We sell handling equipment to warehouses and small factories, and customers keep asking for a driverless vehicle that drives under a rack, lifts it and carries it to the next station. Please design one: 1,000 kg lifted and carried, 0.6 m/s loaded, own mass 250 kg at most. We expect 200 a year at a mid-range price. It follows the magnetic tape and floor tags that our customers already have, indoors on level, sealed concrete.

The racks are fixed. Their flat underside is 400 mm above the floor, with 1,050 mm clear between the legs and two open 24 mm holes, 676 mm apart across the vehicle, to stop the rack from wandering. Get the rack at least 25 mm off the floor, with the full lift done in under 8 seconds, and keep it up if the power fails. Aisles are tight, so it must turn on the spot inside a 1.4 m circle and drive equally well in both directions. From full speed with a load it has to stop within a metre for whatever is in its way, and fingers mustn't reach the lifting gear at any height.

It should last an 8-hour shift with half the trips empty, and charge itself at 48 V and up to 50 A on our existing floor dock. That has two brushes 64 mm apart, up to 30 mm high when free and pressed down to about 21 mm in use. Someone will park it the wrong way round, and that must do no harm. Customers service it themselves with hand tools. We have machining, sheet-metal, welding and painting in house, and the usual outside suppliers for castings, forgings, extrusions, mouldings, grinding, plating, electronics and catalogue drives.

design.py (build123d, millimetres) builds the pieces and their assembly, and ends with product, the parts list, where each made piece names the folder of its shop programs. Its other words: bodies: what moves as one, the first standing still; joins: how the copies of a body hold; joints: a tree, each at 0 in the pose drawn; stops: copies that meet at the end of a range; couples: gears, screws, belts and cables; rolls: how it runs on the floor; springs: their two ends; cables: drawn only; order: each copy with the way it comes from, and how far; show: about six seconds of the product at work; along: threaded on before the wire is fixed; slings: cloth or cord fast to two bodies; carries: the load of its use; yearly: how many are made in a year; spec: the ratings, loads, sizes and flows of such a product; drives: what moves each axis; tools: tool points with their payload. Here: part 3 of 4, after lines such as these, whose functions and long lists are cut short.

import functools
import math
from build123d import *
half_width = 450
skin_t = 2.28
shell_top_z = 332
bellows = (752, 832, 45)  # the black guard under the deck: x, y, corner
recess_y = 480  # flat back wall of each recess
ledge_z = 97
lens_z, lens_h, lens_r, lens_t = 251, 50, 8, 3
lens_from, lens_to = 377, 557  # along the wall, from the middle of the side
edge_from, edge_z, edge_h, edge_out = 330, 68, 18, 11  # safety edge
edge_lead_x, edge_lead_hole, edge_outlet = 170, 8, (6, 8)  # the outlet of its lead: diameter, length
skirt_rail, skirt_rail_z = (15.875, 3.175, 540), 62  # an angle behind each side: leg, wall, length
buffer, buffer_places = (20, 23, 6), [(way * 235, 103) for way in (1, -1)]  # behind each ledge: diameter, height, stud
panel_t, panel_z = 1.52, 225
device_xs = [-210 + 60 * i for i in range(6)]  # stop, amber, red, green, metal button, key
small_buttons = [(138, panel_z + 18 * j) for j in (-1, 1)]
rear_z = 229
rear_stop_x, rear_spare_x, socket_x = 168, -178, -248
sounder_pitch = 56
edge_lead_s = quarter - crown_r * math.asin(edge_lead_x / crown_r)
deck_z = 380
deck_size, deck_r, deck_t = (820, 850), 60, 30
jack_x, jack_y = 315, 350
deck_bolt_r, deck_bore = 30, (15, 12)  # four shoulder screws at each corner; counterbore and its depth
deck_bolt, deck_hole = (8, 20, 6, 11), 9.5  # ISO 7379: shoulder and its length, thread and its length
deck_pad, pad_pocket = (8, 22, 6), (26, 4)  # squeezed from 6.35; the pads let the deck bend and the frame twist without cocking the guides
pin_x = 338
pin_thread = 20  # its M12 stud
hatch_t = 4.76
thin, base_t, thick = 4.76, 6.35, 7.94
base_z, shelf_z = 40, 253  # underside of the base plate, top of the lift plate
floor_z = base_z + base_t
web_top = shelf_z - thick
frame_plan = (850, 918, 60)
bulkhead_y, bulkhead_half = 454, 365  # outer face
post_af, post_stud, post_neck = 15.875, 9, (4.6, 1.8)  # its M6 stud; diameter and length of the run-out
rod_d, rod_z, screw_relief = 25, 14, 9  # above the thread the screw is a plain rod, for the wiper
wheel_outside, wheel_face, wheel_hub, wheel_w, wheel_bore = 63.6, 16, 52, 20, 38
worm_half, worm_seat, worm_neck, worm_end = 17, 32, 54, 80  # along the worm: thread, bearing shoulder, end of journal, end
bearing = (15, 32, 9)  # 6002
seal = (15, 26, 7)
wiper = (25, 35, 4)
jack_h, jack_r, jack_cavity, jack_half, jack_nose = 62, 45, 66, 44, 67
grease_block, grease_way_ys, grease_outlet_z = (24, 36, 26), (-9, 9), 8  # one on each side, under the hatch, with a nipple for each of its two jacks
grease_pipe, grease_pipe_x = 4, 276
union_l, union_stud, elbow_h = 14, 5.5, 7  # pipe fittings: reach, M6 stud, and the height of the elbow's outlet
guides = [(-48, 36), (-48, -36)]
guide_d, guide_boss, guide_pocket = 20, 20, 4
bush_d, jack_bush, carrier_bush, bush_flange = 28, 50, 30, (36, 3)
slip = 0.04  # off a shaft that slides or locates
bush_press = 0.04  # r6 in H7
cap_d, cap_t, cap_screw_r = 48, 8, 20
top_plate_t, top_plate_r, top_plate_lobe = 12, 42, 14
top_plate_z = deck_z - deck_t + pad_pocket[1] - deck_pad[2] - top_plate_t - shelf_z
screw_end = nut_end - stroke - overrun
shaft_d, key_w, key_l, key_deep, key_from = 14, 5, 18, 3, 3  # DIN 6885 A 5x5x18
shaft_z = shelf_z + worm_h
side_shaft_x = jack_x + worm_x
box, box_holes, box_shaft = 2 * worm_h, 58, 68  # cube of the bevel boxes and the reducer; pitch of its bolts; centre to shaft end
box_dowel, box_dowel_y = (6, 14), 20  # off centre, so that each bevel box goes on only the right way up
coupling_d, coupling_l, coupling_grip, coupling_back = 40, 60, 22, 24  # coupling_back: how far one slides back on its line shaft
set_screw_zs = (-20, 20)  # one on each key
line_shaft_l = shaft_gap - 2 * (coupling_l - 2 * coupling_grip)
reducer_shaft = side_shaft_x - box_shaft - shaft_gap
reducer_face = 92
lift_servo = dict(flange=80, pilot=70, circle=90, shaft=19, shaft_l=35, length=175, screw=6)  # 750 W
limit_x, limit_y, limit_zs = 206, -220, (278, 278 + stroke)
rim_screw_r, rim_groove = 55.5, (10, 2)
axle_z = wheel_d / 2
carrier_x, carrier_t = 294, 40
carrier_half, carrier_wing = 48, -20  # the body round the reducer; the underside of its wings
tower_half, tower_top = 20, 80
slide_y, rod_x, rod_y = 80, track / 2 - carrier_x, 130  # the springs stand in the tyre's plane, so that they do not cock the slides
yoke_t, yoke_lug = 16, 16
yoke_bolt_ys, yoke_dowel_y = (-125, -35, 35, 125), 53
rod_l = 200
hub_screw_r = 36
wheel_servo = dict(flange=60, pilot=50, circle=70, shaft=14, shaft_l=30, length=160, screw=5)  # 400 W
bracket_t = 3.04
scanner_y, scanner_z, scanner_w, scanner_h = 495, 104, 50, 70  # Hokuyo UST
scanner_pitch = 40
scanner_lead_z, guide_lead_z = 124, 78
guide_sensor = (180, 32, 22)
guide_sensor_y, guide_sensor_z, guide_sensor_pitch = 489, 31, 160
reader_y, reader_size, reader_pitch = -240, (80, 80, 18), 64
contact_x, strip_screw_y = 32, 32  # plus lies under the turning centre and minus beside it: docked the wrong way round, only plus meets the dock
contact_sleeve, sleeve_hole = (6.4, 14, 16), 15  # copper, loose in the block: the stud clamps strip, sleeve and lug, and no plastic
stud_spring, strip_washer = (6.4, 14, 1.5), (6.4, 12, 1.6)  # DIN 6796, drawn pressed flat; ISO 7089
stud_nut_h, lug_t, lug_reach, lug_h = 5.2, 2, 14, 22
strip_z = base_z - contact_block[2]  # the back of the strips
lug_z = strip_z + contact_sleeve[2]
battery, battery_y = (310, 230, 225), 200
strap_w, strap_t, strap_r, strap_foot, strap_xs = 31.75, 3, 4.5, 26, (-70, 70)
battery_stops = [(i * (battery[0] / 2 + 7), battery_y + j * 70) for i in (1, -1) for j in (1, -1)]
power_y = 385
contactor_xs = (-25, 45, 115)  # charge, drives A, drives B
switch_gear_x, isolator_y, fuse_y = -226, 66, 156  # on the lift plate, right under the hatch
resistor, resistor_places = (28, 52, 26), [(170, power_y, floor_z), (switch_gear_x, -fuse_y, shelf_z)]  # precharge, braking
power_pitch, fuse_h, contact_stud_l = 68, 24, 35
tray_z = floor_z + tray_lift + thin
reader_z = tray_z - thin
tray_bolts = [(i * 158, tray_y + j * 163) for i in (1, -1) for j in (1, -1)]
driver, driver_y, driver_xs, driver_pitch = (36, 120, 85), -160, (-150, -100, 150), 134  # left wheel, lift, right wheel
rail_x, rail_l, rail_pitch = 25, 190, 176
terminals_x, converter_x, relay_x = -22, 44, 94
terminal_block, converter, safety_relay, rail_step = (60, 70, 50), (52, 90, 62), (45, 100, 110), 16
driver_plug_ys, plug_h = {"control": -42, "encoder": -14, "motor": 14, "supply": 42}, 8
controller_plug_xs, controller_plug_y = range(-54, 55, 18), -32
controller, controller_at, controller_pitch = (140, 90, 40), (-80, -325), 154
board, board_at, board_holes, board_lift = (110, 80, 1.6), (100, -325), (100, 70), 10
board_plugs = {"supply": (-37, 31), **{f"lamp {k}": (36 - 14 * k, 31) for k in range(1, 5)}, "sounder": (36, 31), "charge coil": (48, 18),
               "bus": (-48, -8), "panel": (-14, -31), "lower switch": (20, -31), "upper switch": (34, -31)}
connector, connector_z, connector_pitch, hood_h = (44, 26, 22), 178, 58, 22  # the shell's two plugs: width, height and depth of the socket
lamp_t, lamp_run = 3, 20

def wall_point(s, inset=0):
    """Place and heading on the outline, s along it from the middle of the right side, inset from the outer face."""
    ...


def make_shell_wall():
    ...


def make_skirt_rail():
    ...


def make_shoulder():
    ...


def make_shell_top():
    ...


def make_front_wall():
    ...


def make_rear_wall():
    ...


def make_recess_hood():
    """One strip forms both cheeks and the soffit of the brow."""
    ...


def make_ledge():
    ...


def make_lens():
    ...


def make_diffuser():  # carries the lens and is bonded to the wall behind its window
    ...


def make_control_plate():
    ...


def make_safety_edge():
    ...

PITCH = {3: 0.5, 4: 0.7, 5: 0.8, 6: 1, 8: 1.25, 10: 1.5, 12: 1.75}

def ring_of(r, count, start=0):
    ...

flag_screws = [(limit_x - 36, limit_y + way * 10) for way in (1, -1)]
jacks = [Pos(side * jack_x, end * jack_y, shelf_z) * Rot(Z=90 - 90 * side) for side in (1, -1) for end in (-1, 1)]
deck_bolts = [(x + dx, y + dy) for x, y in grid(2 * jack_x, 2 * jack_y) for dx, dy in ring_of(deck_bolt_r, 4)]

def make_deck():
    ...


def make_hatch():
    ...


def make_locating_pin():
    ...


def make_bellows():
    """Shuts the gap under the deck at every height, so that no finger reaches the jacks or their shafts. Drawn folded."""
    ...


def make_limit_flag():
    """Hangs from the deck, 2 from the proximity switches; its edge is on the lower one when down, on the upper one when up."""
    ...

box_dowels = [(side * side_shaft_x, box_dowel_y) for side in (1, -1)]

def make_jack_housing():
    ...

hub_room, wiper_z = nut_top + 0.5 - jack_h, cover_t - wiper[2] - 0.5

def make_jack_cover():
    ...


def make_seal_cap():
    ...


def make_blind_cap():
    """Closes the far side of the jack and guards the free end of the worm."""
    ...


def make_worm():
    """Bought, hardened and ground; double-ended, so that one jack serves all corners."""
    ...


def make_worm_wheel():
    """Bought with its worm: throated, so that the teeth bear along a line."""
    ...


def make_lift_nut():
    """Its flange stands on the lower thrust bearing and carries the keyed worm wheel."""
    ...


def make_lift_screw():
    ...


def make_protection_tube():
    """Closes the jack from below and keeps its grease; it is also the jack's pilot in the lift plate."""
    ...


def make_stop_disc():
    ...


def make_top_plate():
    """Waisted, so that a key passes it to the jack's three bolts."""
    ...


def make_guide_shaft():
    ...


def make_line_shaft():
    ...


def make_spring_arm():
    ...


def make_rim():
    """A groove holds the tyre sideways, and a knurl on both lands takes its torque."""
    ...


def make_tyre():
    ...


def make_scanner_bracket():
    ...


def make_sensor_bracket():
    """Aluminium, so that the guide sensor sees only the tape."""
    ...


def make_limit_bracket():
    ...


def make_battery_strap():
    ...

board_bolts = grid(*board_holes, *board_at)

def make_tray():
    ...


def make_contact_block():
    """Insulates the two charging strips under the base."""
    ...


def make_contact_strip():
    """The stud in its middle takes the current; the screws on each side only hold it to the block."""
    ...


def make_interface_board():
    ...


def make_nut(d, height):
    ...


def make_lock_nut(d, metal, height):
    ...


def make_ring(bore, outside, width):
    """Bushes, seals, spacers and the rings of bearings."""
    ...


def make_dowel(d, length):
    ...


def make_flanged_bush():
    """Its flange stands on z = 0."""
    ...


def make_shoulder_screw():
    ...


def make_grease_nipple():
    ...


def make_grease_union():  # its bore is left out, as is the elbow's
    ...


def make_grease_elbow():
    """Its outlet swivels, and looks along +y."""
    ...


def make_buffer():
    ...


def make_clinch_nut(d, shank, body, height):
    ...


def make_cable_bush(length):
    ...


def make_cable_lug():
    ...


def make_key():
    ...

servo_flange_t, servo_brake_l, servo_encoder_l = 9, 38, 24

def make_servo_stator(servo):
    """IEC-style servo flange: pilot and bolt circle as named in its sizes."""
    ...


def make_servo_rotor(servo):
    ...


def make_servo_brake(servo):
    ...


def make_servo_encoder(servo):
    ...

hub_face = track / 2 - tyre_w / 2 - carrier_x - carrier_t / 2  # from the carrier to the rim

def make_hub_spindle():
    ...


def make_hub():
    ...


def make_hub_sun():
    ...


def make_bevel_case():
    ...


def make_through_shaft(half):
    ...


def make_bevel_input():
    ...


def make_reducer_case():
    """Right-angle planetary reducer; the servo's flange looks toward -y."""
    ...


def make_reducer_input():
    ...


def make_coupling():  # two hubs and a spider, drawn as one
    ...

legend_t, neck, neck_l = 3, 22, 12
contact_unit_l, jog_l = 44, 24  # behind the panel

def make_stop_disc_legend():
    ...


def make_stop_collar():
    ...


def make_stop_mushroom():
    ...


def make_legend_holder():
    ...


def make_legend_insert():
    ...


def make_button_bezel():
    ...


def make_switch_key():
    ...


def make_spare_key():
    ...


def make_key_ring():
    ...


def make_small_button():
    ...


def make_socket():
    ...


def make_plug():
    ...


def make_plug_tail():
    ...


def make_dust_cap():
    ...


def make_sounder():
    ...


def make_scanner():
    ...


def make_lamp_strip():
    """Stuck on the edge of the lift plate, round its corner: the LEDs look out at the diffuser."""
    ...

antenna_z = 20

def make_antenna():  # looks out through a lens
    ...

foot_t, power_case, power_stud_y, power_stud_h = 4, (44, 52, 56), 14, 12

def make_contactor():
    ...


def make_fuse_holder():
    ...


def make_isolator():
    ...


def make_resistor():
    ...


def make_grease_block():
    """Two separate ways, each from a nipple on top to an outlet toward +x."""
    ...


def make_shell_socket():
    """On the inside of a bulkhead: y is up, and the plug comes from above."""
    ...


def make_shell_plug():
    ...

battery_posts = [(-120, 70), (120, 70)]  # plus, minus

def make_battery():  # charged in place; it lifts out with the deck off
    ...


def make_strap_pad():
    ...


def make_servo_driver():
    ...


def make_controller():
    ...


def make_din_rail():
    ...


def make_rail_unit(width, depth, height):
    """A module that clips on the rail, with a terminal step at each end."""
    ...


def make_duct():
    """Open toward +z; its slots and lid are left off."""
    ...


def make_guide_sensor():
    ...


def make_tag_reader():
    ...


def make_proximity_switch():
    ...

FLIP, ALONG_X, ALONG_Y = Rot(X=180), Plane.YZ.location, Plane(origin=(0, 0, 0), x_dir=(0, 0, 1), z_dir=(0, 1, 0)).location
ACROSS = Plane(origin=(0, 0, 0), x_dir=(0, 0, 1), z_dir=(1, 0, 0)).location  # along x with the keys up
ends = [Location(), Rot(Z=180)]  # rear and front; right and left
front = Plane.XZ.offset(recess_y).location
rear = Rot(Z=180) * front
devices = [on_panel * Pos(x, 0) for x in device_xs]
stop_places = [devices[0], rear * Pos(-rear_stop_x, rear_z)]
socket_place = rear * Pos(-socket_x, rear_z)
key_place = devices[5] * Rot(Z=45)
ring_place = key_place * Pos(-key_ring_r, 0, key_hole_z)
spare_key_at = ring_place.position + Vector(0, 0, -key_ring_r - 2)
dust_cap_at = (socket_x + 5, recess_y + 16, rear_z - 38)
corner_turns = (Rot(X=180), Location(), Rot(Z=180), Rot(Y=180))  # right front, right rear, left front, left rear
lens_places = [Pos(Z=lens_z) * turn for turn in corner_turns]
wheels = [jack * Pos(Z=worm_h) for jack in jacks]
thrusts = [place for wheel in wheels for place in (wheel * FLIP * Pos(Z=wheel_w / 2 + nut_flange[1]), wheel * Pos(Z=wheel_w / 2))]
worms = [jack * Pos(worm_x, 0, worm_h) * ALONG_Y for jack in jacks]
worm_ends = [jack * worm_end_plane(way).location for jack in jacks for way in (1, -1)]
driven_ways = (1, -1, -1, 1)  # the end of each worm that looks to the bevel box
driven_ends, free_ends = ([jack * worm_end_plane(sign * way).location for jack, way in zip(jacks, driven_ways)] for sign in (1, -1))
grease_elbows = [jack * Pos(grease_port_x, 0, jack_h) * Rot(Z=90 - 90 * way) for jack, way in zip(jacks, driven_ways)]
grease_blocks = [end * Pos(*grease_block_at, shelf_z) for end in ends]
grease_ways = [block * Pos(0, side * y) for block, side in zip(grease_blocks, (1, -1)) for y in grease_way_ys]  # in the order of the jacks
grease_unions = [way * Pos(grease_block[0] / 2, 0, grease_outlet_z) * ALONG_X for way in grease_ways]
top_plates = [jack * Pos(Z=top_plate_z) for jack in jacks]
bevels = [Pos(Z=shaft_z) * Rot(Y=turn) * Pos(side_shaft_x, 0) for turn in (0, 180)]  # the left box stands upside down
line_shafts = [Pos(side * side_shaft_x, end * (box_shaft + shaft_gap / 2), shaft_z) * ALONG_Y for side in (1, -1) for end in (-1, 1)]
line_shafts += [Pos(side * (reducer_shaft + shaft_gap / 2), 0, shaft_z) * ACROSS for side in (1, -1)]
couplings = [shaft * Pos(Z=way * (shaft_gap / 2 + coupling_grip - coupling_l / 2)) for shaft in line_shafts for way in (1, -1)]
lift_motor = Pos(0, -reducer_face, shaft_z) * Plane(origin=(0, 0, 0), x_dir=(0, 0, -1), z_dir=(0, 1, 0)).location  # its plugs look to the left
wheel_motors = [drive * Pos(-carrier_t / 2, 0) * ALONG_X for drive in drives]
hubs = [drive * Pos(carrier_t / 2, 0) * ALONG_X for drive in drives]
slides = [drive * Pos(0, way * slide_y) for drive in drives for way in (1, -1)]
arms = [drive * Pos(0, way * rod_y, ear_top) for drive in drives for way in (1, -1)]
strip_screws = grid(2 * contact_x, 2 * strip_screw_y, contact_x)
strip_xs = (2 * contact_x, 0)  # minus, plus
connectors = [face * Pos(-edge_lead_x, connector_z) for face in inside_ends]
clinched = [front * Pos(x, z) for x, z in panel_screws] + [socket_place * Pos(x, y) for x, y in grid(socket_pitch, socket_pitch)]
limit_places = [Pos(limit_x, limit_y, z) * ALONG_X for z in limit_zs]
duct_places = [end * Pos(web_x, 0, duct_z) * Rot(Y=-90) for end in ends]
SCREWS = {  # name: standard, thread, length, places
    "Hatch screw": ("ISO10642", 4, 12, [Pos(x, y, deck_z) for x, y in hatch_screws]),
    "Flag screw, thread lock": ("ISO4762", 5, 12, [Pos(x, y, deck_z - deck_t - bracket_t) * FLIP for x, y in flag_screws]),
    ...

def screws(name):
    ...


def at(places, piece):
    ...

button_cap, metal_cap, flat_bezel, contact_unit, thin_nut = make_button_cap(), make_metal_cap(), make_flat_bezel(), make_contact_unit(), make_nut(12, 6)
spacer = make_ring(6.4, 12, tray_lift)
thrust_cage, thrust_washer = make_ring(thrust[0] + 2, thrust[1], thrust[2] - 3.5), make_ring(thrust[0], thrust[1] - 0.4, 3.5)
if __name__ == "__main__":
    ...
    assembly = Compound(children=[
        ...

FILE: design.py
        *at([slide * place for slide in slides for place in (Pos(Z=tower_top), Pos(Z=carrier_wing) * FLIP)], make_flanged_bush()),  # Carrier bush
        *at(arms, make_spring_arm()),  # Spring arm
        *at(wheel_motors, make_servo_stator(wheel_servo)),  # Wheel motor stator
        *at(wheel_motors, make_servo_rotor(wheel_servo)),  # Wheel motor rotor
        *at(wheel_motors, make_servo_brake(wheel_servo)),  # Wheel brake
        *at(wheel_motors, make_servo_encoder(wheel_servo)),  # Wheel encoder
        *at(hubs, make_hub_spindle()),  # Hub spindle
        *at(hubs, make_hub_sun()),  # Hub sun
        *at(hubs, make_hub()),  # Hub
        *at([hub * Pos(Z=hub_face) for hub in hubs], make_rim()),  # Rim
        *at([hub * Pos(Z=hub_face) for hub in hubs], make_tyre()),  # Tyre
        *at(jacks, make_jack_housing()),  # Jack housing
        *at([jack * Pos(Z=jack_h) for jack in jacks], make_jack_cover()),  # Jack cover
        *at([jack * Pos(Z=jack_h + wiper_z) for jack in jacks], make_ring(rod_d - slip, wiper[1] + bush_press, wiper[2])),  # Wiper
        *at(grease_elbows, make_grease_elbow()),  # Grease elbow
        *at(grease_blocks, make_grease_block()),  # Grease block
        *at(grease_unions, make_grease_union()),  # Grease union
        *at([way * Pos(Z=grease_block[2]) for way in grease_ways], make_grease_nipple()),  # Grease nipple
        *at(jacks, make_protection_tube()),  # Protection tube
        *at([jack * Pos(x, y, jack_h - jack_bush) for jack in jacks for x, y in guides], make_ring(guide_d + 0.06, bush_d + bush_press, jack_bush)),  # Guide bush
        *at(jacks, make_lift_nut()),  # Lift nut
        *at([wheel * Pos((wheel_bore - shaft_d) / 2, 0) for wheel in wheels], make_key()),  # Wheel key
        *at(wheels, make_worm_wheel()),  # Worm wheel
        *at(thrusts, thrust_washer),  # Thrust shaft washer
        *at([place * Pos(Z=3.5) for place in thrusts], thrust_cage),  # Thrust housing washer
        *at(worms, make_worm()),  # Worm
        *at([end * Pos(Z=worm_seat - jack_half) for end in worm_ends], make_ring(bearing[0], 20.4, bearing[2])),  # Worm bearing inner
        *at([end * Pos(Z=worm_seat - jack_half) for end in worm_ends], make_ring(20.8, bearing[1], bearing[2])),  # Worm bearing outer
        *at(driven_ends, make_seal_cap()),  # Seal cap
        *at(free_ends, make_blind_cap()),  # Blind cap
        *at([end * Pos(Z=cap_t - 2 - seal[2]) for end in driven_ends], make_ring(*seal)),  # Shaft seal
        *at(jacks, make_lift_screw()),  # Lift screw
        *at([jack * Pos(Z=screw_end) for jack in jacks], make_stop_disc()),  # Stop disc
        *at(top_plates, make_top_plate()),  # Top plate
        *at([plate * Pos(x, y, guide_pocket) for plate in top_plates for x, y in guides], make_guide_shaft()),  # Guide shaft
        *at(line_shafts, make_line_shaft()),  # Line shaft
        *at(couplings, make_coupling()),  # Coupling
        *at([shaft * Pos(Z=way * (line_shaft_l / 2 - key_from - key_l / 2)) for shaft in line_shafts for way in (1, -1)], make_key()),  # Shaft key
        *at([worm * Pos(Z=way * (worm_end - key_from - key_l / 2)) for worm, way in zip(worms, driven_ways)], make_key()),  # Worm key
        *at(bevels, make_bevel_case()),  # Bevel case
        *at([Pos(bevel.position) * ALONG_Y for bevel in bevels], make_through_shaft(box_shaft)),  # Bevel output
        *at([end * Pos(side_shaft_x, 0, shaft_z) * Rot(Z=180) * ACROSS for end in ends], make_bevel_input()),  # Bevel input
        *at([Pos(x, y, web_top) for x, y in box_dowels], make_dowel(*box_dowel)),  # Gearbox dowel
        Pos(Z=shaft_z) * make_reducer_case(),  # Reducer case-1
        Pos(Z=shaft_z) * ACROSS * make_through_shaft(reducer_shaft),  # Reducer output-1
        lift_motor * Pos(Z=reducer_face) * FLIP * make_reducer_input(),  # Reducer input-1
        lift_motor * make_servo_stator(lift_servo),  # Lift motor stator-1
        lift_motor * make_servo_rotor(lift_servo),  # Lift motor rotor-1
        lift_motor * make_servo_brake(lift_servo),  # Lift brake-1
        lift_motor * make_servo_encoder(lift_servo),  # Lift encoder-1
        Pos(Z=deck_z - deck_t) * make_deck(),  # Deck-1
        Pos(Z=shell_top_z) * make_bellows(),  # Bellows-1
        *at([Pos(x, y, shelf_z + top_plate_z + top_plate_t) for x, y in deck_bolts], make_ring(*deck_pad)),  # Deck pad
        *at([Pos(x, y, deck_z - deck_bore[1]) for x, y in deck_bolts], make_shoulder_screw()),  # Deck bolt
        Pos(Z=deck_z - hatch_t) * make_hatch(),  # Hatch-1
        *at([end * Pos(pin_x, 0, deck_z) for end in ends], make_locating_pin()),  # Locating pin
        Pos(flag_screws[0][0], limit_y, deck_z - deck_t) * make_limit_flag(),  # Limit flag-1
        Pos(limit_x, limit_y, shelf_z) * make_limit_bracket(),  # Limit bracket-1
        *at(limit_places, make_proximity_switch()),  # Proximity switch
        *at([place * Pos(Z=z) for place in limit_places for z in (-6, bracket_t)], thin_nut),  # Switch nut
        *at(ends, make_shell_wall()),  # Shell wall
        *at([end * Pos(half_width - skin_t, 0, skirt_rail_z) * Rot(Z=180) for end in ends], make_skirt_rail()),  # Skirt rail
        *at([end * Pos(x, bulkhead_y, z) * ALONG_Y for end in ends for x, z in buffer_places], make_buffer()),  # Buffer
        *at(ends, make_shoulder()),  # Shoulder
        Pos(Z=shell_top_z - skin_t) * make_shell_top(),  # Shell top-1
        *at(ends, make_recess_hood()),  # Recess hood
        *at([end * Pos(Z=ledge_z - skin_t) for end in ends], make_ledge()),  # Ledge
        front * Pos(Z=-skin_t) * make_front_wall(),  # Front wall-1
        rear * Pos(Z=-skin_t) * make_rear_wall(),  # Rear wall-1
        *at([place * Pos(Z=-skin_t) * FLIP for place in clinched], make_clinch_nut(3, 4.2, 6.3, 1.5)),  # Panel nut
        *at(lens_places, make_lens()),  # Lens
        *at(lens_places, make_diffuser()),  # Diffuser
        *at([Pos(Z=web_top + thick / 2) * turn for turn in corner_turns], make_lamp_strip()),  # LED lamp strip
        lens_places[3] * make_antenna(),  # Antenna-1
        *at(ends, make_safety_edge()),  # Safety edge

        front * make_control_plate(),  # Control plate-1
        *at(stop_places, make_stop_disc_legend()),  # Stop legend disc
        *at(stop_places, make_stop_collar()),  # Emergency stop collar
        *at(stop_places, make_stop_mushroom()),  # Emergency stop button
        *at(devices[1:], make_legend_holder()),  # Legend holder
        *at(devices[1:], make_legend_insert()),  # Legend insert
        *at(devices[1:4], make_button_bezel()),  # Button bezel
        devices[1] * button_cap,  # Amber button-1
        devices[2] * button_cap,  # Red button-1
        devices[3] * button_cap,  # Green button-1
        devices[4] * flat_bezel,  # Power button bezel-1
        devices[4] * metal_cap,  # Power button-1
        devices[5] * flat_bezel,  # Key switch bezel-1
        devices[5] * metal_cap,  # Key switch barrel-1
        key_place * make_switch_key(),  # Switch key-1
        ring_place * make_key_ring(),  # Key ring-1
        Pos(spare_key_at) * Rot(Z=90) * make_spare_key(),  # Spare key-1
        *at([device * Pos(Z=-panel_t) for device in devices] + [stop_places[1] * Pos(Z=-skin_t)], contact_unit),  # Contact unit
        *at([front * Pos(x, z, panel_t) for x, z in small_buttons], make_small_button()),  # Jog button
        *at([front * Pos(x, z) * FLIP for x, z in small_buttons], make_nut(16, 3)),  # Jog button nut
        socket_place * make_socket(),  # Pendant socket-1
        socket_place * make_plug(),  # Pendant plug-1
        socket_place * make_plug_tail(),  # Plug tail-1
        Pos(dust_cap_at) * ALONG_X * make_dust_cap(),  # Dust cap-1
        rear * Pos(0, rear_z) * make_sounder(),  # Sounder-1
        *at(connectors, make_shell_socket()),  # Shell socket
        *at([place * Pos(0, connector[1] / 2, connector[2] / 2) for place in connectors], make_shell_plug()),  # Shell plug
        *at(ends, make_scanner_bracket()),  # Scanner bracket
        *at([end * Pos(0, scanner_y, scanner_z) for end in ends], make_scanner()),  # Laser scanner
        *at(ends, make_sensor_bracket()),  # Sensor bracket
        *at([end * Pos(way * guide_sensor_pitch / 2, guide_sensor_y, guide_sensor_z + guide_sensor[2] + bracket_t) for end in ends for way in (1, -1)], make_clinch_nut(4, 5.4, 7.9, 2)),  # Sensor nut
        *at([end * Pos(0, guide_sensor_y, guide_sensor_z) for end in ends], make_guide_sensor()),  # Guide sensor
        *at([end * Pos(0, bulkhead_y + bracket_t, z) * ALONG_Y for end in ends for z in (scanner_lead_z, guide_lead_z)], make_cable_bush(9)),  # Cable bush
        *at([end * Pos(0, guide_sensor_y, guide_sensor_z + guide_sensor[2] + bracket_t) for end in ends], make_cable_bush(3)),  # Sensor grommet
        Pos(0, reader_y, reader_z) * make_tag_reader(),  # Tag reader-1
        Pos(contact_x, 0, base_z) * make_contact_block(),  # Contact block-1
        *at([Pos(x, 0, strip_z) for x in strip_xs], make_contact_strip()),  # Contact strip
        *at([Pos(x, y, base_z) for x, y in strip_screws], make_ring(*strip_washer)),  # Strip washer
        *at([Pos(x, y, base_z + strip_washer[2]) for x, y in strip_screws], make_lock_nut(6, stud_nut_h, 7)),  # Strip nut
        *at([Pos(x, 0, strip_z) for x in strip_xs], make_ring(*contact_sleeve)),  # Contact sleeve
        *at([Pos(x, 0, lug_z) * Rot(Z=180) for x in strip_xs], make_cable_lug()),  # Cable lug
        *at([Pos(x, 0, lug_z + lug_t) for x in strip_xs], make_ring(*stud_spring)),  # Stud spring washer
        *at([Pos(x, 0, lug_z + lug_t + stud_spring[2]) for x in strip_xs], make_nut(6, stud_nut_h)),  # Stud nut
        Pos(0, battery_y, floor_z) * make_battery(),  # Battery-1
        *at([Pos(x, y, floor_z) for x, y in battery_stops], spacer),  # Battery stop
        *at([Pos(x, battery_y, floor_z) for x in strap_xs], make_battery_strap()),  # Battery strap
        *at([Pos(x, battery_y, floor_z + battery[2]) for x in strap_xs], make_strap_pad()),  # Strap pad
        Pos(switch_gear_x, isolator_y, shelf_z) * make_isolator(),  # Isolator-1
        Pos(switch_gear_x, fuse_y, shelf_z) * make_fuse_holder(),  # Main fuse-1
        *at([Pos(x, power_y, floor_z) for x in contactor_xs], make_contactor()),  # Contactor
        Pos(resistor_places[0]) * make_resistor(),  # Precharge resistor-1
        Pos(resistor_places[1]) * make_resistor(),  # Braking resistor-1
        Pos(Z=tray_z - thin) * make_tray(),  # Tray-1
        *at([Pos(x, y, floor_z) for x, y in tray_bolts], spacer),  # Tray spacer
        *at([Pos(x, driver_y, tray_z) for x in driver_xs], make_servo_driver()),  # Servo driver
        Pos(*controller_at, tray_z) * make_controller(),  # Controller-1
        Pos(rail_x, driver_y, tray_z) * make_din_rail(),  # DIN rail-1
        Pos(terminals_x, driver_y, tray_z) * make_rail_unit(*terminal_block),  # Terminal block-1
        Pos(converter_x, driver_y, tray_z) * make_rail_unit(*converter),  # Converter-1
        Pos(relay_x, driver_y, tray_z) * make_rail_unit(*safety_relay),  # Safety relay-1
        Pos(*board_at, tray_z + board_lift) * make_interface_board(),  # Interface board-1
        *at([Pos(x, y, tray_z) for x, y in board_bolts], make_ring(3.2, 6, board_lift)),  # Board spacer
        *at(duct_places, make_duct()),  # Wiring duct
        *screws("Hatch screw"),  # Hatch screw
        *screws("Flag screw, thread lock"),  # Flag screw, thread lock
        *screws("Collar screw, thread lock"),  # Collar screw, thread lock
        *screws("Guide screw, thread lock"),  # Guide screw, thread lock
        *screws("Stop screw, thread lock"),  # Stop screw, thread lock
        *screws("Cover screw"),  # Cover screw
        *screws("Cap screw"),  # Cap screw
        *screws("Jack bolt"),  # Jack bolt
        *screws("Set screw, thread lock"),  # Set screw, thread lock
        *screws("Gearbox bolt"),  # Gearbox bolt
        *screws("Lift motor bolt"),  # Lift motor bolt
        *screws("Wheel motor bolt"),  # Wheel motor bolt
        *screws("Spindle bolt"),  # Spindle bolt
        *screws("Rim screw, thread lock"),  # Rim screw, thread lock
        *screws("Slide screw, thread lock"),  # Slide screw, thread lock
        *screws("Yoke bolt, thread lock"),  # Yoke bolt, thread lock
        *screws("Arm bolt, thread lock"),  # Arm bolt, thread lock
        *screws("Foot bolt, thread lock"),  # Foot bolt, thread lock
        *screws("Caster bolt, thread lock"),  # Caster bolt, thread lock
        *screws("Shell screw"),  # Shell screw
        *screws("Panel screw"),  # Panel screw
        *screws("Socket screw"),  # Socket screw
        *screws("Connector screw, thread lock"),  # Connector screw, thread lock
        *screws("Sounder screw"),  # Sounder screw
        *screws("Scanner screw"),  # Scanner screw
        *screws("Scanner bracket screw, thread lock"),  # Scanner bracket screw, thread lock
        *screws("Sensor screw"),  # Sensor screw
        *screws("Sensor bracket screw, thread lock"),  # Sensor bracket screw, thread lock
        *screws("Reader screw"),  # Reader screw
        *screws("Contact block screw, thread lock"),  # Contact block screw, thread lock
        *screws("Contact stud"),  # Contact stud
        *screws("Strip screw"),  # Strip screw
        *screws("Limit bracket screw, thread lock"),  # Limit bracket screw, thread lock
        *screws("Strap screw, thread lock"),  # Strap screw, thread lock
        *screws("Battery stop screw"),  # Battery stop screw
        *screws("Power gear screw"),  # Power gear screw
        *screws("Grease block screw"),  # Grease block screw
        *screws("Tray screw"),  # Tray screw
        *screws("Module screw"),  # Module screw
        *screws("Board screw"),  # Board screw
        *screws("Duct screw"),  # Duct screw
    ])


# ================================================================ wiring
_ = None
RED, BLACK_LEAD, MOTOR_LEAD, SIGNAL, SAFETY = "red rubber", "black rubber", "#e0701c rubber", "grey rubber", "yellow rubber"
bend_ratio = 3.5


def lead(d, finish, start, end, *corners, on="frame"):
    """A cable with round corners. A corner keeps the coordinates left blank (_), and takes those marked ... from the end."""
    points = [Vector(start)]
    for corner in corners:
        points.append(Vector([old if new is _ else last if new is ... else new for new, old, last in zip(corner, points[-1], end)]))
    points.append(Vector(end))
    ways = [(b - a).normalized() for a, b in zip(points, points[1:])]
    through = [(points[0], ways[0])]
    for corner, before, after in zip(points[1:], ways, ways[1:]):
        back = bend_ratio * d * math.tan(math.radians(before.get_angle(after)) / 2)
        through += [(corner - before * back, before), (corner + after * back, after)]
    through.append((points[-1], ways[-1]))
    if on != "frame":  # it hangs free from the carrier to past its second corner
        del through[1:4]
    return {"d": d, "finish": finish, "through": [[on if k == 0 else "frame", [round(v, 2) for v in p], [round(v, 3) for v in way]] for k, (p, way) in enumerate(through)]}


def stud(x, way):
    """The top of the front (-1) or rear (1) stud of a contactor."""
    return x, power_y + way * power_stud_y, floor_z + power_case[2] + power_stud_h


def lug(x, way, dx, dy):
    """The side of such a stud."""
    return x + 4 * dx, power_y + way * power_stud_y + 4 * dy, floor_z + power_case[2] + 9


def shelf_lug(y, height, way, dx, dy):
    """The side of a stud of the isolator or the fuse."""
    return switch_gear_x + 4 * dx, y + way * power_stud_y + 4 * dy, shelf_z + height + 9


def post(k, dx, dy):
    return battery_posts[k][0] + 4 * dx, battery_y + battery_posts[k][1] + 4 * dy, floor_z + battery[2] + 11


def strip_lug(x):
    return x, lug_reach, lug_z + lug_h


def resistor_end(k, way):
    x, y, z = resistor_places[k]
    return x, y + way * power_stud_y, z + resistor[2] + 6


def bms(dx):
    return dx, battery_y - 78, floor_z + battery[2] + 5


def coil(x):
    return x + power_case[0] / 2 + 3, power_y - 8, floor_z + 30


def driver_plug(k, plug, dy=0, dx=0):
    return driver_xs[k] - 3 + dx, driver_y + driver_plug_ys[plug] + dy, tray_z + driver[2] + plug_h


def controller_plug(k, dy=0):
    return controller_at[0] + controller_plug_xs[k], controller_at[1] + controller_plug_y + dy, tray_z + controller[2] + plug_h


def terminal(x, unit, dx, dy):
    """On a step of a module on the rail."""
    return x + dx, driver_y + dy, tray_z + unit[2] - rail_step


def block(dx, way):
    return terminal(terminals_x, terminal_block, dx, 28 * way)


def relay(dx, dy):
    return terminal(relay_x, safety_relay, dx, dy)


def board_plug(name):
    return board_at[0] + board_plugs[name][0], board_at[1] + board_plugs[name][1], tray_z + board_lift + board[2]


def lamp_end(side, end):
    return side * (frame_plan[0] / 2 + 2), end * (frame_plan[1] / 2 - frame_plan[2] - lamp_run), web_top + thick / 2


def shell_plug(end, dx, dy=0):
    """The top of the front (-1) or rear (1) plug of the shell."""
    return dx - end * edge_lead_x, dy + end * (bulkhead_y - thin - connector[2] / 2), connector_z + connector[1] / 2 + hood_h


def shell_socket(end, dx, dz=0):
    return dx - end * edge_lead_x, end * (bulkhead_y - thin - connector[2]), connector_z + dz


def edge_end(end):
    x, y, heading = wall_point(edge_lead_s, edge_outlet[1])
    return -end * x, end * y, edge_z


def scanner_back(end, dx):
    return dx, end * (scanner_y - scanner_w / 2), scanner_lead_z


def wheel_plug(side, along, half):
    return side * (carrier_x - carrier_t / 2 - along), -half, axle_z + wheel_servo["flange"] / 2 + 6


def device_back(x, dz=0):
    return x, contact_unit_l - recess_y, panel_z + dz


def grease_line(elbow, union):
    """From a jack it turns inward short of the coupling, and runs along the lift plate to its block."""
    start, end = (elbow * Pos(0, union_l, elbow_h)).position, (union * Pos(Z=union_l)).position
    side, way = math.copysign(1, start.X), math.copysign(1, start.Y)
    turn_y = way * (jack_y - jack_half - cap_t)
    return lead(grease_pipe, "zinc steel", start, tuple(end), (_, turn_y, _), (side * (grease_pipe_x + 16), _, _), (side * grease_pipe_x, turn_y - way * 45, ...), (_, ..., _))


lift_plug_x = -lift_servo["flange"] / 2 - 7
charge_x, drives_a_x, drives_b_x = contactor_xs
antenna_x, antenna_y = wall_point(lens_to - 5, skin_t + lens_t + 2)[:2]
wheel_stator_l, lift_stator_l = (servo["length"] - servo_brake_l - servo_encoder_l for servo in (wheel_servo, lift_servo))

# Rails
#   48 V: the 50 Ah battery, through the 80 A fuse and the isolator, on 16 mm2. The key, turned off, opens the BMS's own switch: the pack is cut off from outside.
#   48 V drives: through contactors A and B in series to the terminal block; 4 mm2 to each driver, fused at 30 A.
#       A closes first and charges the drivers through the 22 ohm resistor that lies across B; B follows 1 s later. The lift driver's chopper and its resistor take what braking feeds back.
#   48 V charge: the strips under the base, 50 A. Minus is always connected; plus is dead until the board closes the charge contactor.
#   48 V control: from ahead of contactor A, on 16 mm2, to the third pole of the terminal block; fused there at 5 A.
#   48 V hand charge: a 10 A charger in the pendant socket feeds that pole through a 12 A fuse of its own, and wakes a flat battery.
#       Each way it takes three of the socket's 5 A pins and two of the shell plug's 10 A poles in parallel, and a black lead of 2 x 1.5 mm2 on both sides of that plug.
#       The socket's other six pins and its grey lead are the pendant's: 24 V, CAN and the stop loop.
#   24 V: the converter, 5 A, of which 3.3 A are drawn; the power button switches it on. Controller, safety relay and interface board pass it on.
# Loads and inputs; all cables but the single red and black cores of the 48 V rails and the resistors have several cores
#   Wheel motors (11 A, 33 A peak) and lift motor (22 A, 33 A peak): a driver each; phases and brake in the orange cable, encoder in the grey one.
#   Emergency stop: both stop buttons and both edges, on yellow cables to the safety relay's first circuit. It drops contactors A and B and the STO of all three drivers at once, and the brakes close.
#       The amber button resets it, once the mirror contacts say that both contactors have opened. The edges are for creeping under a rack, at 0.05 m/s.
#   Protective stop (SS1): the stop field of each scanner, on yellow cables to the relay's second circuit. Its instant output opens the quick-stop input of each driver, on two more cores of the STO cable.
#       The motors brake at 0.75 m/s2 (750 N loaded, 28 N m a wheel) and feed the battery, for the contactors stay in. The delayed output takes STO away after 1 s, and the brakes close on standing wheels.
#       With the field clear for 2 s the circuit closes by itself, the sounder warns and the vehicle goes on. The relay reports both circuits to the controller.
#       Loaded, it stops from 0.6 m/s in 300; in 550 on a 3% fall at a friction of 0.4; in 890 if the ramp fails. The field reaches 1000 at full speed, and the controller picks a shorter one for creeping.
#   Scanners' supply and warning fields, guide sensors, tag reader, the battery's BMS, the antenna and the pendant socket: controller, one cable each.
#   Lamps, sounder, charge contactor, lift limit switches and panel buttons: interface board, one cable each.
#   All that sits on the shell goes through its two plugs.
cables = [
    # battery, fuse, isolator and contactors
    lead(8, RED, post(0, -1, 0), shelf_lug(fuse_y, fuse_h, 1, 0, 1), (..., _, ...)),
    lead(8, RED, shelf_lug(fuse_y, fuse_h, -1, -1, 0), shelf_lug(isolator_y, power_case[2], 1, -1, 0), (-261, _, _), (_, ..., ...)),
    lead(8, RED, shelf_lug(isolator_y, power_case[2], -1, 1, 0), stud(charge_x, -1), (-168, 66, _), (_, _, 194), (-178, 162, _), (_, ..., _), (..., _, _)),
    lead(8, RED, lug(charge_x, -1, 1, 0), lug(drives_a_x, -1, -1, 0)),
    lead(8, RED, lug(drives_a_x, 1, 1, 0), lug(drives_b_x, 1, -1, 0)),
    lead(8, RED, stud(charge_x, 1), strip_lug(strip_xs[1]), (_, _, 178), (-180, _, _), (_, ..., _), (..., _, _)),
    lead(8, RED, stud(drives_b_x, -1), block(-22, -1), (_, _, 204), (82, 332, _), (-180, _, _), (_, -246, _), (..., _, _), (_, ..., _)),
    lead(8, BLACK_LEAD, post(1, 0, 1), block(-10, -1), (_, 350, _), (_, _, 212), (-188, _, _), (_, -250, _), (..., _, _), (_, ..., _)),
    lead(8, BLACK_LEAD, post(1, 0, -1), strip_lug(strip_xs[0]), (_, 74, _), (_, _, 220), (..., ..., 98)),
    lead(8, RED, stud(drives_a_x, -1), block(14, 1), (_, _, 188), (-38, 380, _), (-190, _, _), (_, -66, _), (..., _, _), (_, ..., _)),
    *[lead(4, RED, resistor_end(0, way), lug(drives_b_x, way, 1, 0), (_, _, ...)) for way in (1, -1)],
    lead(3, RED, resistor_end(1, 1), driver_plug(1, "supply", -8, 1), (_, _, 300), (-170, _, _), (..., ..., 220)),
    lead(3, BLACK_LEAD, resistor_end(1, -1), driver_plug(1, "supply", -8, -4), (_, _, 300), (-170, _, _), (..., ..., 220)),
    lead(6.5, BLACK_LEAD, shell_socket(1, -15, -7), block(2, -1), (_, 379, _), (-193, 282, 180), (_, -117, _), (-125, -209, 218), (..., ..., _)),
    lead(3, SIGNAL, shell_socket(-1, 16, 6), bms(6), (_, -297, _), (180, -200, 210), (_, 58, _), (..., 58, ...)),
    # drivers and motors
    lead(7, BLACK_LEAD, block(-24, 1), driver_plug(1, "supply"), (_, _, 184), (..., ..., _)),
    lead(7, BLACK_LEAD, block(-14, 1), driver_plug(0, "supply"), (_, _, 184), (-82, -110, _), (..., ..., _)),
    lead(7, BLACK_LEAD, block(2, 1), driver_plug(2, "supply"), (_, _, 190), (98, -110, _), (..., ..., _)),
    lead(7, MOTOR_LEAD, wheel_plug(1, wheel_stator_l - 16, 11), driver_plug(2, "motor"), (_, -50, _), (160, _, 138), (156, -108, 190), (..., ..., _), on="right carrier"),
    lead(7, MOTOR_LEAD, wheel_plug(-1, wheel_stator_l - 16, 11), driver_plug(0, "motor"), (_, -56, _), (-163, _, 144), (-145, -104, 192), (..., ..., _), on="left carrier"),
    lead(5, SIGNAL, wheel_plug(1, wheel_servo["length"] - 14, 8), driver_plug(2, "encoder"), (_, -88, _), (126, _, 180), (..., ..., _), on="right carrier"),
    lead(5, SIGNAL, wheel_plug(-1, wheel_servo["length"] - 14, 8), driver_plug(0, "encoder"), (_, -74, _), (-131, _, 188), (..., ..., _), on="left carrier"),
    lead(7, MOTOR_LEAD, (lift_plug_x, 16 - reducer_face - lift_stator_l, shaft_z - 11), driver_plug(1, "motor"), (_, _, 262), (..., ..., 190)),
    lead(5, SIGNAL, (lift_plug_x + 4, 14 - reducer_face - lift_servo["length"], shaft_z - 8), driver_plug(1, "encoder"), (_, _, 266), (..., ..., 180)),
    # 24 V and the CAN bus
    lead(5, BLACK_LEAD, block(24, 1), terminal(converter_x, converter, 0, 38), (_, _, 130), (..., ..., _)),
    lead(4, BLACK_LEAD, terminal(converter_x, converter, 0, -38), controller_plug(6, 3), (_, _, 128), (..., ..., _)),
    lead(4, BLACK_LEAD, terminal(converter_x, converter, 16, -38), board_plug("supply"), (_, _, 126), (..., ..., _)),
    lead(4, BLACK_LEAD, terminal(converter_x, converter, -16, -38), relay(-18, -46), (_, _, 174), (..., ..., _)),
    lead(4, SIGNAL, controller_plug(6, -3), board_plug("bus"), (_, _, 129), (..., ..., _)),
    lead(4, SIGNAL, controller_plug(0, 3), driver_plug(0, "control", -5), (_, _, 174), (..., ..., _)),
    lead(4, SIGNAL, driver_plug(0, "control", 5), driver_plug(1, "control", 5), (_, _, 174), (..., _, _)),
    lead(4, SIGNAL, driver_plug(1, "control", -5), driver_plug(2, "control", -5), (_, _, 174), (22, -220, _), (..., ..., _)),
    lead(3, SIGNAL, shell_socket(-1, -8, -6), terminal(converter_x, converter, 22, -38), (_, -380, _), (68, -250, 123), (..., ..., _)),
    # stop circuit
    lead(5, SAFETY, shell_socket(-1, 4, 6), relay(18, -46), (_, -380, _), (130, -300, 196), (..., ..., _)),
    lead(4, SAFETY, shell_socket(1, 16, 6), relay(18, 46), (_, 407, _), (172, _, _), (190, 340, 182), (_, -16, _), (..., ..., _)),
    lead(4, SAFETY, scanner_back(-1, 2.5), relay(0, -46), (_, -419, _), (23, -356, 193), (..., ..., _)),
    lead(4, SAFETY, scanner_back(1, 2.5), relay(18, 39), (_, 418, _), (_, _, 175), (182, _, _), (_, -46, _), (..., ..., _)),
    lead(4, SAFETY, relay(-9, -39), driver_plug(0, "control", 0, 4), (_, _, 187), (..., ..., _)),
    lead(4, SAFETY, relay(-18, -39), driver_plug(1, "control", 0, 4), (_, _, 180), (..., ..., _)),
    lead(4, SAFETY, relay(18, -39), driver_plug(2, "control", 5), (_, _, 172), (..., ..., _)),
    lead(3, SIGNAL, relay(-9, -46), controller_plug(2, -3), (_, _, 180), (..., ..., _)),
    lead(4, SAFETY, coil(drives_a_x), relay(-4, 46), (_, 340, _), (_, _, 182), (182, _, _), (_, -20, _), (..., ..., _)),
    lead(4, SAFETY, coil(drives_b_x), relay(-11, 46), (_, 356, _), (_, _, 180), (178, 330, 206), (_, -36, _), (100, -78, 182), (..., ..., _)),
    # sensors of the controller
    lead(4, SIGNAL, scanner_back(-1, -2.5), controller_plug(5, -3), (_, -430, _), (-14, _, 160), (..., ..., _)),
    lead(5, SIGNAL, (0, -guide_sensor_y, guide_sensor_z + guide_sensor[2]), controller_plug(4, -3), (_, _, guide_lead_z), (_, -430, _), (-32, _, 135), (..., ..., _)),
    lead(4, SIGNAL, scanner_back(1, -2.5), controller_plug(5, 3), (_, 383, _), (_, _, 163), (190, _, _), (_, -276, _), (..., ..., _)),
    lead(5, SIGNAL, (0, guide_sensor_y, guide_sensor_z + guide_sensor[2]), controller_plug(4, 3), (_, _, guide_lead_z), (_, 420, _), (13, 390, 136), (_, _, 188), (182, _, _), (_, -280, _), (..., ..., _)),
    lead(5, SIGNAL, (0, reader_y, reader_z), controller_plug(3, 3), (_, _, 132), (..., ..., _)),
    lead(4, SIGNAL, bms(0), controller_plug(2, 3), (_, 76, _), (_, _, 221), (_, -120, _), (..., ..., _)),
    lead(4, SIGNAL, shell_socket(1, -14, 6), controller_plug(1, 3), (_, 408, _), (-198, 370, 198), (_, -280, _), (..., ..., _)),
    lead(3, BLACK_LEAD, shell_socket(1, -6, 8), controller_plug(1, -3), (_, 412, _), (-203, 380, 214), (_, -290, _), (..., ..., _)),
    # interface board
    lead(3, SIGNAL, lamp_end(1, -1), board_plug("lamp 1"), (_, -290, _), (_, _, 200), (190, _, _), (..., ..., 130)),
    lead(3, SIGNAL, lamp_end(1, 1), board_plug("lamp 2"), (_, 290, _), (_, _, 206), (204, _, _), (_, -230, _), (..., ..., _)),
    lead(3, SIGNAL, lamp_end(-1, -1), board_plug("lamp 3"), (_, -290, _), (_, _, 168), (38, _, _), (..., ..., _)),
    lead(3, SIGNAL, lamp_end(-1, 1), board_plug("lamp 4"), (_, 290, _), (_, _, 208), (-198, _, _), (_, -272, _), (-40, -282, 146), (..., ..., _)),
    lead(3, SIGNAL, shell_socket(1, 16, -6), board_plug("sounder"), (_, 414, _), (132, _, _), (178, 304, 214), (_, -236, _), (160, -260, 132), (..., ..., _)),
    lead(4, SIGNAL, coil(charge_x), board_plug("charge coil"), (_, 326, _), (_, _, 194), (178, _, _), (_, ..., _), (..., _, _)),
    lead(4, SIGNAL, (limit_x + 39, limit_y, limit_zs[0]), board_plug("lower switch"), (261, _, _), (_, -176, _), (166, _, _), (124, -278, _), (..., ..., _)),
    lead(4, SIGNAL, (limit_x + 39, limit_y, limit_zs[1]), board_plug("upper switch"), (261, _, _), (_, -176, _), (166, _, _), (144, -272, _), (..., ..., _)),
    lead(5, SIGNAL, shell_socket(-1, -16, 4), board_plug("panel"), (_, -390, _), (..., ..., _)),
    # on the shell
    lead(3, SAFETY, device_back(device_xs[0]), shell_plug(-1, 12), (_, -412, _), (130, _, _), (..., ..., 228)),
    lead(2, SAFETY, device_back(device_xs[1], -9), device_back(device_xs[0], -9), (_, 54 - recess_y, _), (..., _, _)),
    lead(5, SIGNAL, device_back(device_xs[5] - 6, -9), shell_plug(-1, -12), (_, -396, _), (150, _, 250), (..., ..., _)),
    *[lead(3, SAFETY, edge_end(end), shell_plug(end, 0), (_, 466 * end, _), (_, _, 228), (_, ..., _)) for end in (1, -1)],
    lead(3, SAFETY, (rear_stop_x, recess_y - skin_t - contact_unit_l, rear_z), shell_plug(1, 16), (_, 420, _), (-100, _, _), (..., ..., _)),
    lead(3, SIGNAL, (0, recess_y, rear_z), shell_plug(1, 8), (_, 452, _), (-100, _, 236), (..., ..., _)),
    lead(5, SIGNAL, (socket_x + 4, recess_y - 14, rear_z), shell_plug(1, -16, 5), (_, ..., _), (..., _, 233)),
    lead(6.5, BLACK_LEAD, (socket_x - 4, recess_y - 14, rear_z), shell_plug(1, -16, -5), (_, ..., _), (..., _, 241)),
    lead(3, BLACK_LEAD, (-antenna_x, antenna_y, lens_z - antenna_z), shell_plug(1, -8), (-330, 494, _), (-316, 462, 246), (-190, _, _), (..., ..., _)),
    *[lead(2, SIGNAL, device_back(a, 9 * way), device_back(b, 9 * way), (_, 54 - recess_y, _), (..., _, _)) for a, b, way in zip(device_xs[1:], device_xs[2:], (1, -1, 1, 0))],
    *[lead(2, SIGNAL, (x, jog_l - recess_y - panel_t, z), device_back(device_xs[5] + 8, dz), (_, 54 - recess_y, _), (..., _, ...)) for (x, z), dz in zip(small_buttons, (0, 9))],
    # steel grease pipes
    *[grease_line(elbow, union) for elbow, union in zip(grease_elbows, grease_unions)],
    # the wire of the dust cap
    lead(1.2, "stainless steel", (socket_x + 12, recess_y + 5, rear_z + 12), (dust_cap_at[0] + 1, dust_cap_at[1] - 10, dust_cap_at[2]), (socket_x + 24, _, rear_z), (socket_x + 20, recess_y + 1, ...), (..., _, _)),
]


# ================================================================ the product
def n(name, *numbers):
    """Names of copies: n("Worm", 1, 3), or all the screws of that name."""
    return [f"{name}-{k}" for k in numbers or range(1, len(SCREWS[name][3]) + 1)]


def share(name, each, k):
    """The copies that belong to the k-th unit, which has each of them."""
    return n(name, *range(each * (k - 1) + 1, each * k + 1))


def upto(name, count):
    return share(name, count, 1)


def own(name, k):
    return f"{name}-{k}"


def made(material, finish, *names, **more):
    return {name: {"folder": name.lower().replace(" ", "_"), "material": material, "finish": finish, **more} for name in names}


def bought(what, material, finish, grams=None, threads=None):
    return {"bought": what, "material": material, "finish": finish, **({"grams": grams} if grams else {}), **({"threads": threads} if threads else {})}


def thread(d, z0, z1, places=((0, 0),), pitch=None, male=False):
    return [{"male": male, "d": d, "pitch": pitch or PITCH[d], "from": [x, y, z0], "to": [x, y, z1]} for x, y in places]


def put(copies, way=None, travel=60, **more):
    return {"put": [copies] if isinstance(copies, str) else copies, **({"from": list(way), "travel": travel} if way else {}), **more}


ABOVE, BELOW, RIGHT, LEFT, BEHIND, AHEAD = (0, 0, 1), (0, 0, -1), (1, 0, 0), (-1, 0, 0), (0, 1, 0), (0, -1, 0)
ORANGE, BLACK, FRAME_GREY = "#ee6428 paint", "#1c2126 paint", "#24272b paint"
WHEEL_SERVO = "servo motor 48 V 400 W 1.27 N m 3000 rpm, 60 flange, with 2500 line encoder and 24 V spring brake 1.3 N m"
LIFT_SERVO = "servo motor 48 V 750 W 2.39 N m 3000 rpm, 80 flange, with absolute encoder and 24 V spring brake 3.2 N m"
HUB_REDUCER = "planetary wheel hub reducer 30:1, sealed, with output bearings for 5 kN"
BEVEL_BOX = "spiral bevel gearbox 1:1, cube 72, through shaft 14, with dowel holes"
LIFT_REDUCER = "right-angle planetary reducer 4:1, through shaft 14, for an 80 flange servo"
CASTER = "twin-wheel swivel caster 2 x 100 x 30, crowned polyurethane on ball bearings, 50 trail, 600 kg"
WS20_PLUG = "aviation plug WS20 with cable clamp and rubber tail, bridged"
THRUST = "thrust ball bearing 51107, 35x52x12"
STOP = "emergency stop button 22 mm, 30 mushroom, twist to release"
BUTTON = "push button 22 mm, flush"
neck_thread = thread(neck, 0, -neck_l, pitch=1, male=True)
fitting_thread = thread(6, 0, -union_stud, male=True)

pieces = {
    **made("mild steel S235", FRAME_GREY, "Base plate", "Lift plate", "Web", "Rib", "Bulkhead", "Caster seat"),
    **made("aluminium 5052-H32", ORANGE, "Shell wall", "Shell top", "Recess hood", "Ledge", "Front wall", "Rear wall", "Control plate"),
    **made("aluminium 6063-T6", ORANGE, "Shoulder", "Skirt rail"),
    **made("acrylic", "#eef6f6 plastic", "Lens", "Diffuser"),
    **made("aluminium 6061-T6", BLACK, "Deck", "Hatch"),
    **made("aluminium 6061-T6", "aluminium", "Carrier", "Spring seat", "Protection tube"),
    **made("aluminium 6061-T6", BLACK, "Seal cap", "Blind cap"),
    **made("aluminium 5052-H32", "aluminium", "Sensor bracket"),
    **made("stainless steel 303", "stainless steel", "Locating pin", threads=thread(12, -4, -pin_thread, male=True)),
    **made("free-cutting steel 11SMnPb30", "zinc steel", "Shell post", threads=thread(6, -post_neck[1], -post_stud, male=True)),
    **made("cast iron", FRAME_GREY, "Jack housing"),
    **made("cast iron", "blackened steel", "Jack cover"),
    **made("phosphor bronze", "bronze", "Lift nut"),
    **made("steel C45", "blackened steel", "Lift screw", "Line shaft", "Rim"),
    **made("steel C45", "chrome", "Guide shaft", "Slide shaft"),
    **made("mild steel S235", "blackened steel", "Top plate"),
    **made("mild steel S235", "blackened steel", "Yoke", threads=thread(12, 0, yoke_t, [(rod_x, rod_y), (rod_x, -rod_y)]) + thread(10, 0, yoke_t, [(0, y) for y in yoke_bolt_ys])),
    **made("mild steel S235", "zinc steel", "Stop disc", "Spring arm", "Slide foot", "Limit flag", "Limit bracket", "Battery strap", "Tray"),
    **made("mild steel S235", BLACK, "Scanner bracket"),
    **made("spring steel", "blackened steel", "Spring"),
    **made("TPU", "#d9661c plastic", "Tyre"),
    **made("phenolic laminate", "#4a2c1a plastic", "Contact block"),
    **made("copper", "copper", "Contact strip"),
    **made("FR4", "green plastic", "Interface board"),
    **{name: {"bought": f"{standard} M{d}x{length}"} for name, (standard, d, length, _) in SCREWS.items()},
    "Shell screw": {"bought": "ISO7380 M5x12", "finish": "stainless steel"},
    "Panel screw": {"bought": "ISO7380 M3x8", "finish": "stainless steel"},
    "Socket screw": {"bought": "ISO7380 M3x8", "finish": "stainless steel"},
    "Deck bolt": bought("shoulder screw ISO 7379 8x20, M6", "steel", "zinc steel", threads=thread(deck_bolt[2], -deck_bolt[1], -deck_bolt[1] - deck_bolt[3], male=True)),
    "Bellows": bought(f"concertina bellows {bellows[0]} x {bellows[1]}, 15 to 90 high, coated fabric with a PVC stiffener in each fold, self-adhesive hook-and-loop flanges", "fabric", "black rubber", 550),
    "Deck pad": bought("polyurethane washer 8x22x6.35, 80 Shore A", "rubber", "black rubber", 2),
    **{name: {"bought": f"ISO10642 M6x{contact_stud_l}", "material": "stainless steel", "finish": "stainless steel"} for name in ("Contact stud", "Strip screw")},
    "Yoke dowel": {"bought": "ISO2338 8x20"},
    "Gearbox dowel": {"bought": "ISO2338 6x14"},
    "Spring rod": {"bought": f"ROD M12x{rod_l}"},
    "Rod nut": {"bought": "ISO4035 M12"},
    "Preload nut": {"bought": "ISO4035 M12"},
    "Droop nut": {"bought": "ISO7040 M12"},
    "Switch nut": {"bought": "ISO4035 M12x1"},
    "Stud nut": {"bought": "ISO4032 M6"},  # 6 N m: 5 kN on 80 mm2 of copper
    "Stud spring washer": bought("conical spring washer DIN 6796 M6, 6.4x14x1.5, 2 high when free", "spring steel", "zinc steel"),
    "Contact sleeve": bought("busbar spacer 6.4x14x16, tinned copper", "copper", "copper"),
    "Strip washer": {"bought": "ISO7089 M6"},
    "Strip nut": {"bought": "ISO7040 M6"},
    "Cable lug": bought("tubular cable lug 16 mm2, M6, angled", "copper", "copper", 8),
    "Panel nut": {"bought": "CLINCH M3"},
    "Sensor nut": {"bought": "CLINCH M4"},
    "Worm bearing inner": {"bought": "BEARING 6002"},
    "Worm bearing outer": {"bought": "BEARING 6002"},
    "Thrust shaft washer": bought(THRUST, "steel", "steel", 25),
    "Thrust housing washer": bought(THRUST, "steel", "steel", 55),  # with the balls and their cage
    "Shaft seal": bought("radial shaft seal 15x26x7 DIN 3760", "rubber NBR", "black rubber", 6),
    "Wiper": bought("wiper seal 25x35x4, steel-cased", "rubber NBR", "black rubber", 5),  # its case is pressed in, as the shaft seal's is
    "Grease nipple": bought("grease nipple DIN 71412 A M6x1", "steel", "zinc steel", threads=fitting_thread),  # lithium EP 2 grease
    "Grease union": bought(f"straight compression fitting M6x1 for {grease_pipe} mm grease pipe", "brass", "brass", threads=fitting_thread),
    "Grease elbow": bought(f"swivel elbow compression fitting M6x1 for {grease_pipe} mm grease pipe", "brass", "brass", threads=fitting_thread),
    "Grease block": bought("grease nipple block, two ways, M6x1", "aluminium", "aluminium", 70, thread(6, grease_block[2], grease_block[2] - union_stud - 1.5, [(0, y) for y in grease_way_ys]) + [
        {"male": False, "d": 6, "pitch": 1, "from": [grease_block[0] / 2, y, grease_outlet_z], "to": [grease_block[0] / 2 - union_stud - 1.5, y, grease_outlet_z]} for y in grease_way_ys]),
    "Worm": bought("worm DIN 3976, module 2, 4 starts, case-hardened and ground, with journals to order", "steel", "steel"),
    "Worm wheel": bought("worm wheel, module 2, 29 teeth, throated, for 4 starts at 40 between centres, bored 38", "bronze", "bronze"),
    "Buffer": bought("rubber buffer 20 x 23 with M6 stud", "rubber NR", "black rubber", 12, thread(buffer[2], 0, -buffer[2], male=True)),
    "Guide bush": bought(f"graphite-plugged bronze bush 20x28x{jack_bush}", "bronze", "bronze"),
    "Carrier bush": bought(f"graphite-plugged flanged bronze bush 20x28x{carrier_bush}", "bronze", "bronze"),
    "Shaft key": bought("parallel key DIN 6885 A 5x5x18", "steel", "steel"),
    "Worm key": bought("parallel key DIN 6885 A 5x5x18", "steel", "steel"),
    "Wheel key": bought("parallel key DIN 6885 A 5x5x18", "steel", "steel"),
    "Coupling": bought("jaw coupling 40 x 60, 17 N m, hubs bored 14 through, with keyways", "aluminium", "aluminium", 150,
                       [{"male": False, "d": 5, "pitch": 0.8, "from": [coupling_d / 2, 0, z], "to": [shaft_d / 2 + 2.3, 0, z]} for z in set_screw_zs]),
    "Caster plate": bought(CASTER, "steel", "zinc steel", 1100),
    "Caster fork": bought(CASTER, "steel", "zinc steel", 1100),
    "Caster wheel": bought(CASTER, "TPU", "#b8321e plastic", 600),
    "Wheel motor stator": bought(WHEEL_SERVO, "aluminium", "black paint", 1000),
    "Wheel motor rotor": bought(WHEEL_SERVO, "steel", "steel", 400),
    "Wheel brake": bought(WHEEL_SERVO, "steel", "dark grey paint", 420),
    "Wheel encoder": bought(WHEEL_SERVO, "ABS", "black plastic", 80),
    "Lift motor stator": bought(LIFT_SERVO, "aluminium", "black paint", 1900),
    "Lift motor rotor": bought(LIFT_SERVO, "steel", "steel", 850),
    "Lift brake": bought(LIFT_SERVO, "steel", "dark grey paint", 750),
    "Lift encoder": bought(LIFT_SERVO, "ABS", "black plastic", 100),
    "Hub spindle": bought(HUB_REDUCER, "steel", "blackened steel", 1700, thread(8, 0, 15, ring_of(hub_screw_r, 4))),
    "Hub sun": bought(HUB_REDUCER, "steel", "steel", 200),
    "Hub": bought(HUB_REDUCER, "steel", "blackened steel", 1200, thread(5, hub_face, 2, ring_of(rim_screw_r, 8))),
    "Bevel case": bought(BEVEL_BOX, "aluminium", FRAME_GREY, 1500),
    "Bevel output": bought(BEVEL_BOX, "steel", "steel", 260),
    "Bevel input": bought(BEVEL_BOX, "steel", "steel", 160),
    "Reducer case": bought(LIFT_REDUCER, "aluminium", FRAME_GREY, 2400,
                           [{"male": False, "d": 6, "pitch": 1, "from": [x, -reducer_face, z], "to": [x, 16 - reducer_face, z]} for x, z in ring_of(lift_servo["circle"] / 2, 4, 45)]),
    "Reducer output": bought(LIFT_REDUCER, "steel", "steel", 330),

    "Reducer input": bought(LIFT_REDUCER, "steel", "steel", 300),
    "Safety edge": bought("pressure-sensitive safety edge 18 x 11, 8k2, with end caps, rear outlet and adhesive rail", "rubber EPDM", "black rubber", 250),
    "LED lamp strip": bought("RGB LED lamp strip 24 V 2 W, self-adhesive", "PC", "#40f0e8 plastic", 10),
    "Stop legend disc": bought("emergency stop legend disc 60", "ABS", "#f2cf2e plastic"),
    "Emergency stop collar": bought(STOP, "zinc", "chrome", 30, neck_thread),
    "Emergency stop button": bought(STOP, "PC", "#a81420 plastic", 10),
    "Legend holder": bought("legend holder 30 x 47 with insert", "ABS", "black plastic"),
    "Legend insert": bought("legend holder 30 x 47 with insert", "ABS", "#dcd96a plastic"),
    "Button bezel": bought(BUTTON, "zinc", "chrome", 30, neck_thread),
    "Amber button": bought(BUTTON, "PC", "#f5a01e plastic"),
    "Red button": bought(BUTTON, "PC", "#9c1c2c plastic"),
    "Green button": bought(BUTTON, "PC", "#0a8f78 plastic"),
    "Power button bezel": bought("metal push button 22 mm, latching", "stainless steel", "stainless steel", 25, neck_thread),
    "Power button": bought("metal push button 22 mm, latching", "stainless steel", "chrome", 8),
    "Key switch bezel": bought("key switch 22 mm", "zinc", "chrome", 25, neck_thread),
    "Key switch barrel": bought("key switch 22 mm", "zinc", "stainless steel", 10),
    "Switch key": bought("key switch 22 mm", "steel", "black plastic", 5),
    "Key ring": bought("split key ring 16", "spring steel", "chrome"),
    "Spare key": bought("spare key", "steel", "black plastic", 5),
    "Contact unit": bought("contact unit with M22 collar, two contacts 24 V 3 A", "PA6", "dark grey plastic", 35, thread(neck, 0, -neck_l - 2, pitch=1)),
    "Jog button": bought("metal push button switch 16 mm, 24 V 1 A", "stainless steel", "stainless steel", 15, thread(16, 0, -jog_l, pitch=1, male=True)),
    "Jog button nut": bought("panel nut M16x1", "brass", "chrome", 3, thread(16, 0, 3, pitch=1)),
    "Pendant socket": bought("aviation socket WS20, square flange, 12 pins of 5 A, three in parallel for each pole of the 10 A charger", "zinc", "chrome", 25, thread(20, 16, 7, pitch=1, male=True)),
    "Pendant plug": bought(WS20_PLUG, "zinc", "chrome", 35, thread(20, 9, 16, pitch=1)),
    "Plug tail": bought(WS20_PLUG, "rubber", "black rubber", 3),
    "Dust cap": bought("dust cap WS20 on a wire", "rubber", "black rubber", 3),
    "Shell socket": bought("keyed connector socket, 24 poles of 10 A and one coaxial, surface mounting", "PA6", "dark grey plastic", 40),
    "Shell plug": bought("keyed connector plug, 24 poles of 10 A and one coaxial, with latches", "PA6", "dark grey plastic", 30),
    "Sounder": bought("voice sounder 24 V 5 W", "ABS", "#66757f plastic", 110, thread(4, 0, 9, [(sounder_pitch / 2, 0), (-sounder_pitch / 2, 0)])),
    "Laser scanner": bought("laser scanner Hokuyo UST-05LN, 24 V 3.6 W", "PC", "black plastic", 130, thread(3, 0, 6, [(scanner_pitch / 2, 0), (-scanner_pitch / 2, 0)])),
    "Guide sensor": bought("magnetic guide sensor, 16 points, CAN, 24 V 1 W", "aluminium", "black paint", 200),
    "Tag reader": bought("RFID tag reader 125 kHz, CAN, 24 V 2 W", "ABS", "black plastic", 150),
    "Proximity switch": bought("inductive proximity switch M12, 4 mm, 24 V", "brass", "chrome", 30, thread(12, -11, 30, pitch=1, male=True)),
    "Battery": bought("LiFePO4 battery 48 V 50 Ah with BMS protection, remote off and thermistor", "steel", "black paint", 24000),
    "Isolator": bought("battery isolator switch 48 V 100 A", "PA6", "red plastic", 200),
    "Main fuse": bought("fuse holder with 80 A 58 V fuse", "PA6", "black plastic", 100),
    "Contactor": bought("DC contactor 48 V 100 A, coil 24 V 4 W with suppressor and mirror contact", "PA6", "light grey plastic", 350),
    "Precharge resistor": bought("aluminium-clad resistor 22 ohm 50 W", "aluminium", "aluminium", 80),
    "Braking resistor": bought("aluminium-clad braking resistor 3 ohm 50 W, 1.2 kW for 1 s", "aluminium", "aluminium", 80),
    "Servo driver": bought("servo driver 48 V 25 A, 70 A peak, CANopen, with STO, quick-stop input, brake output and braking chopper", "aluminium", "dark grey paint", 500),
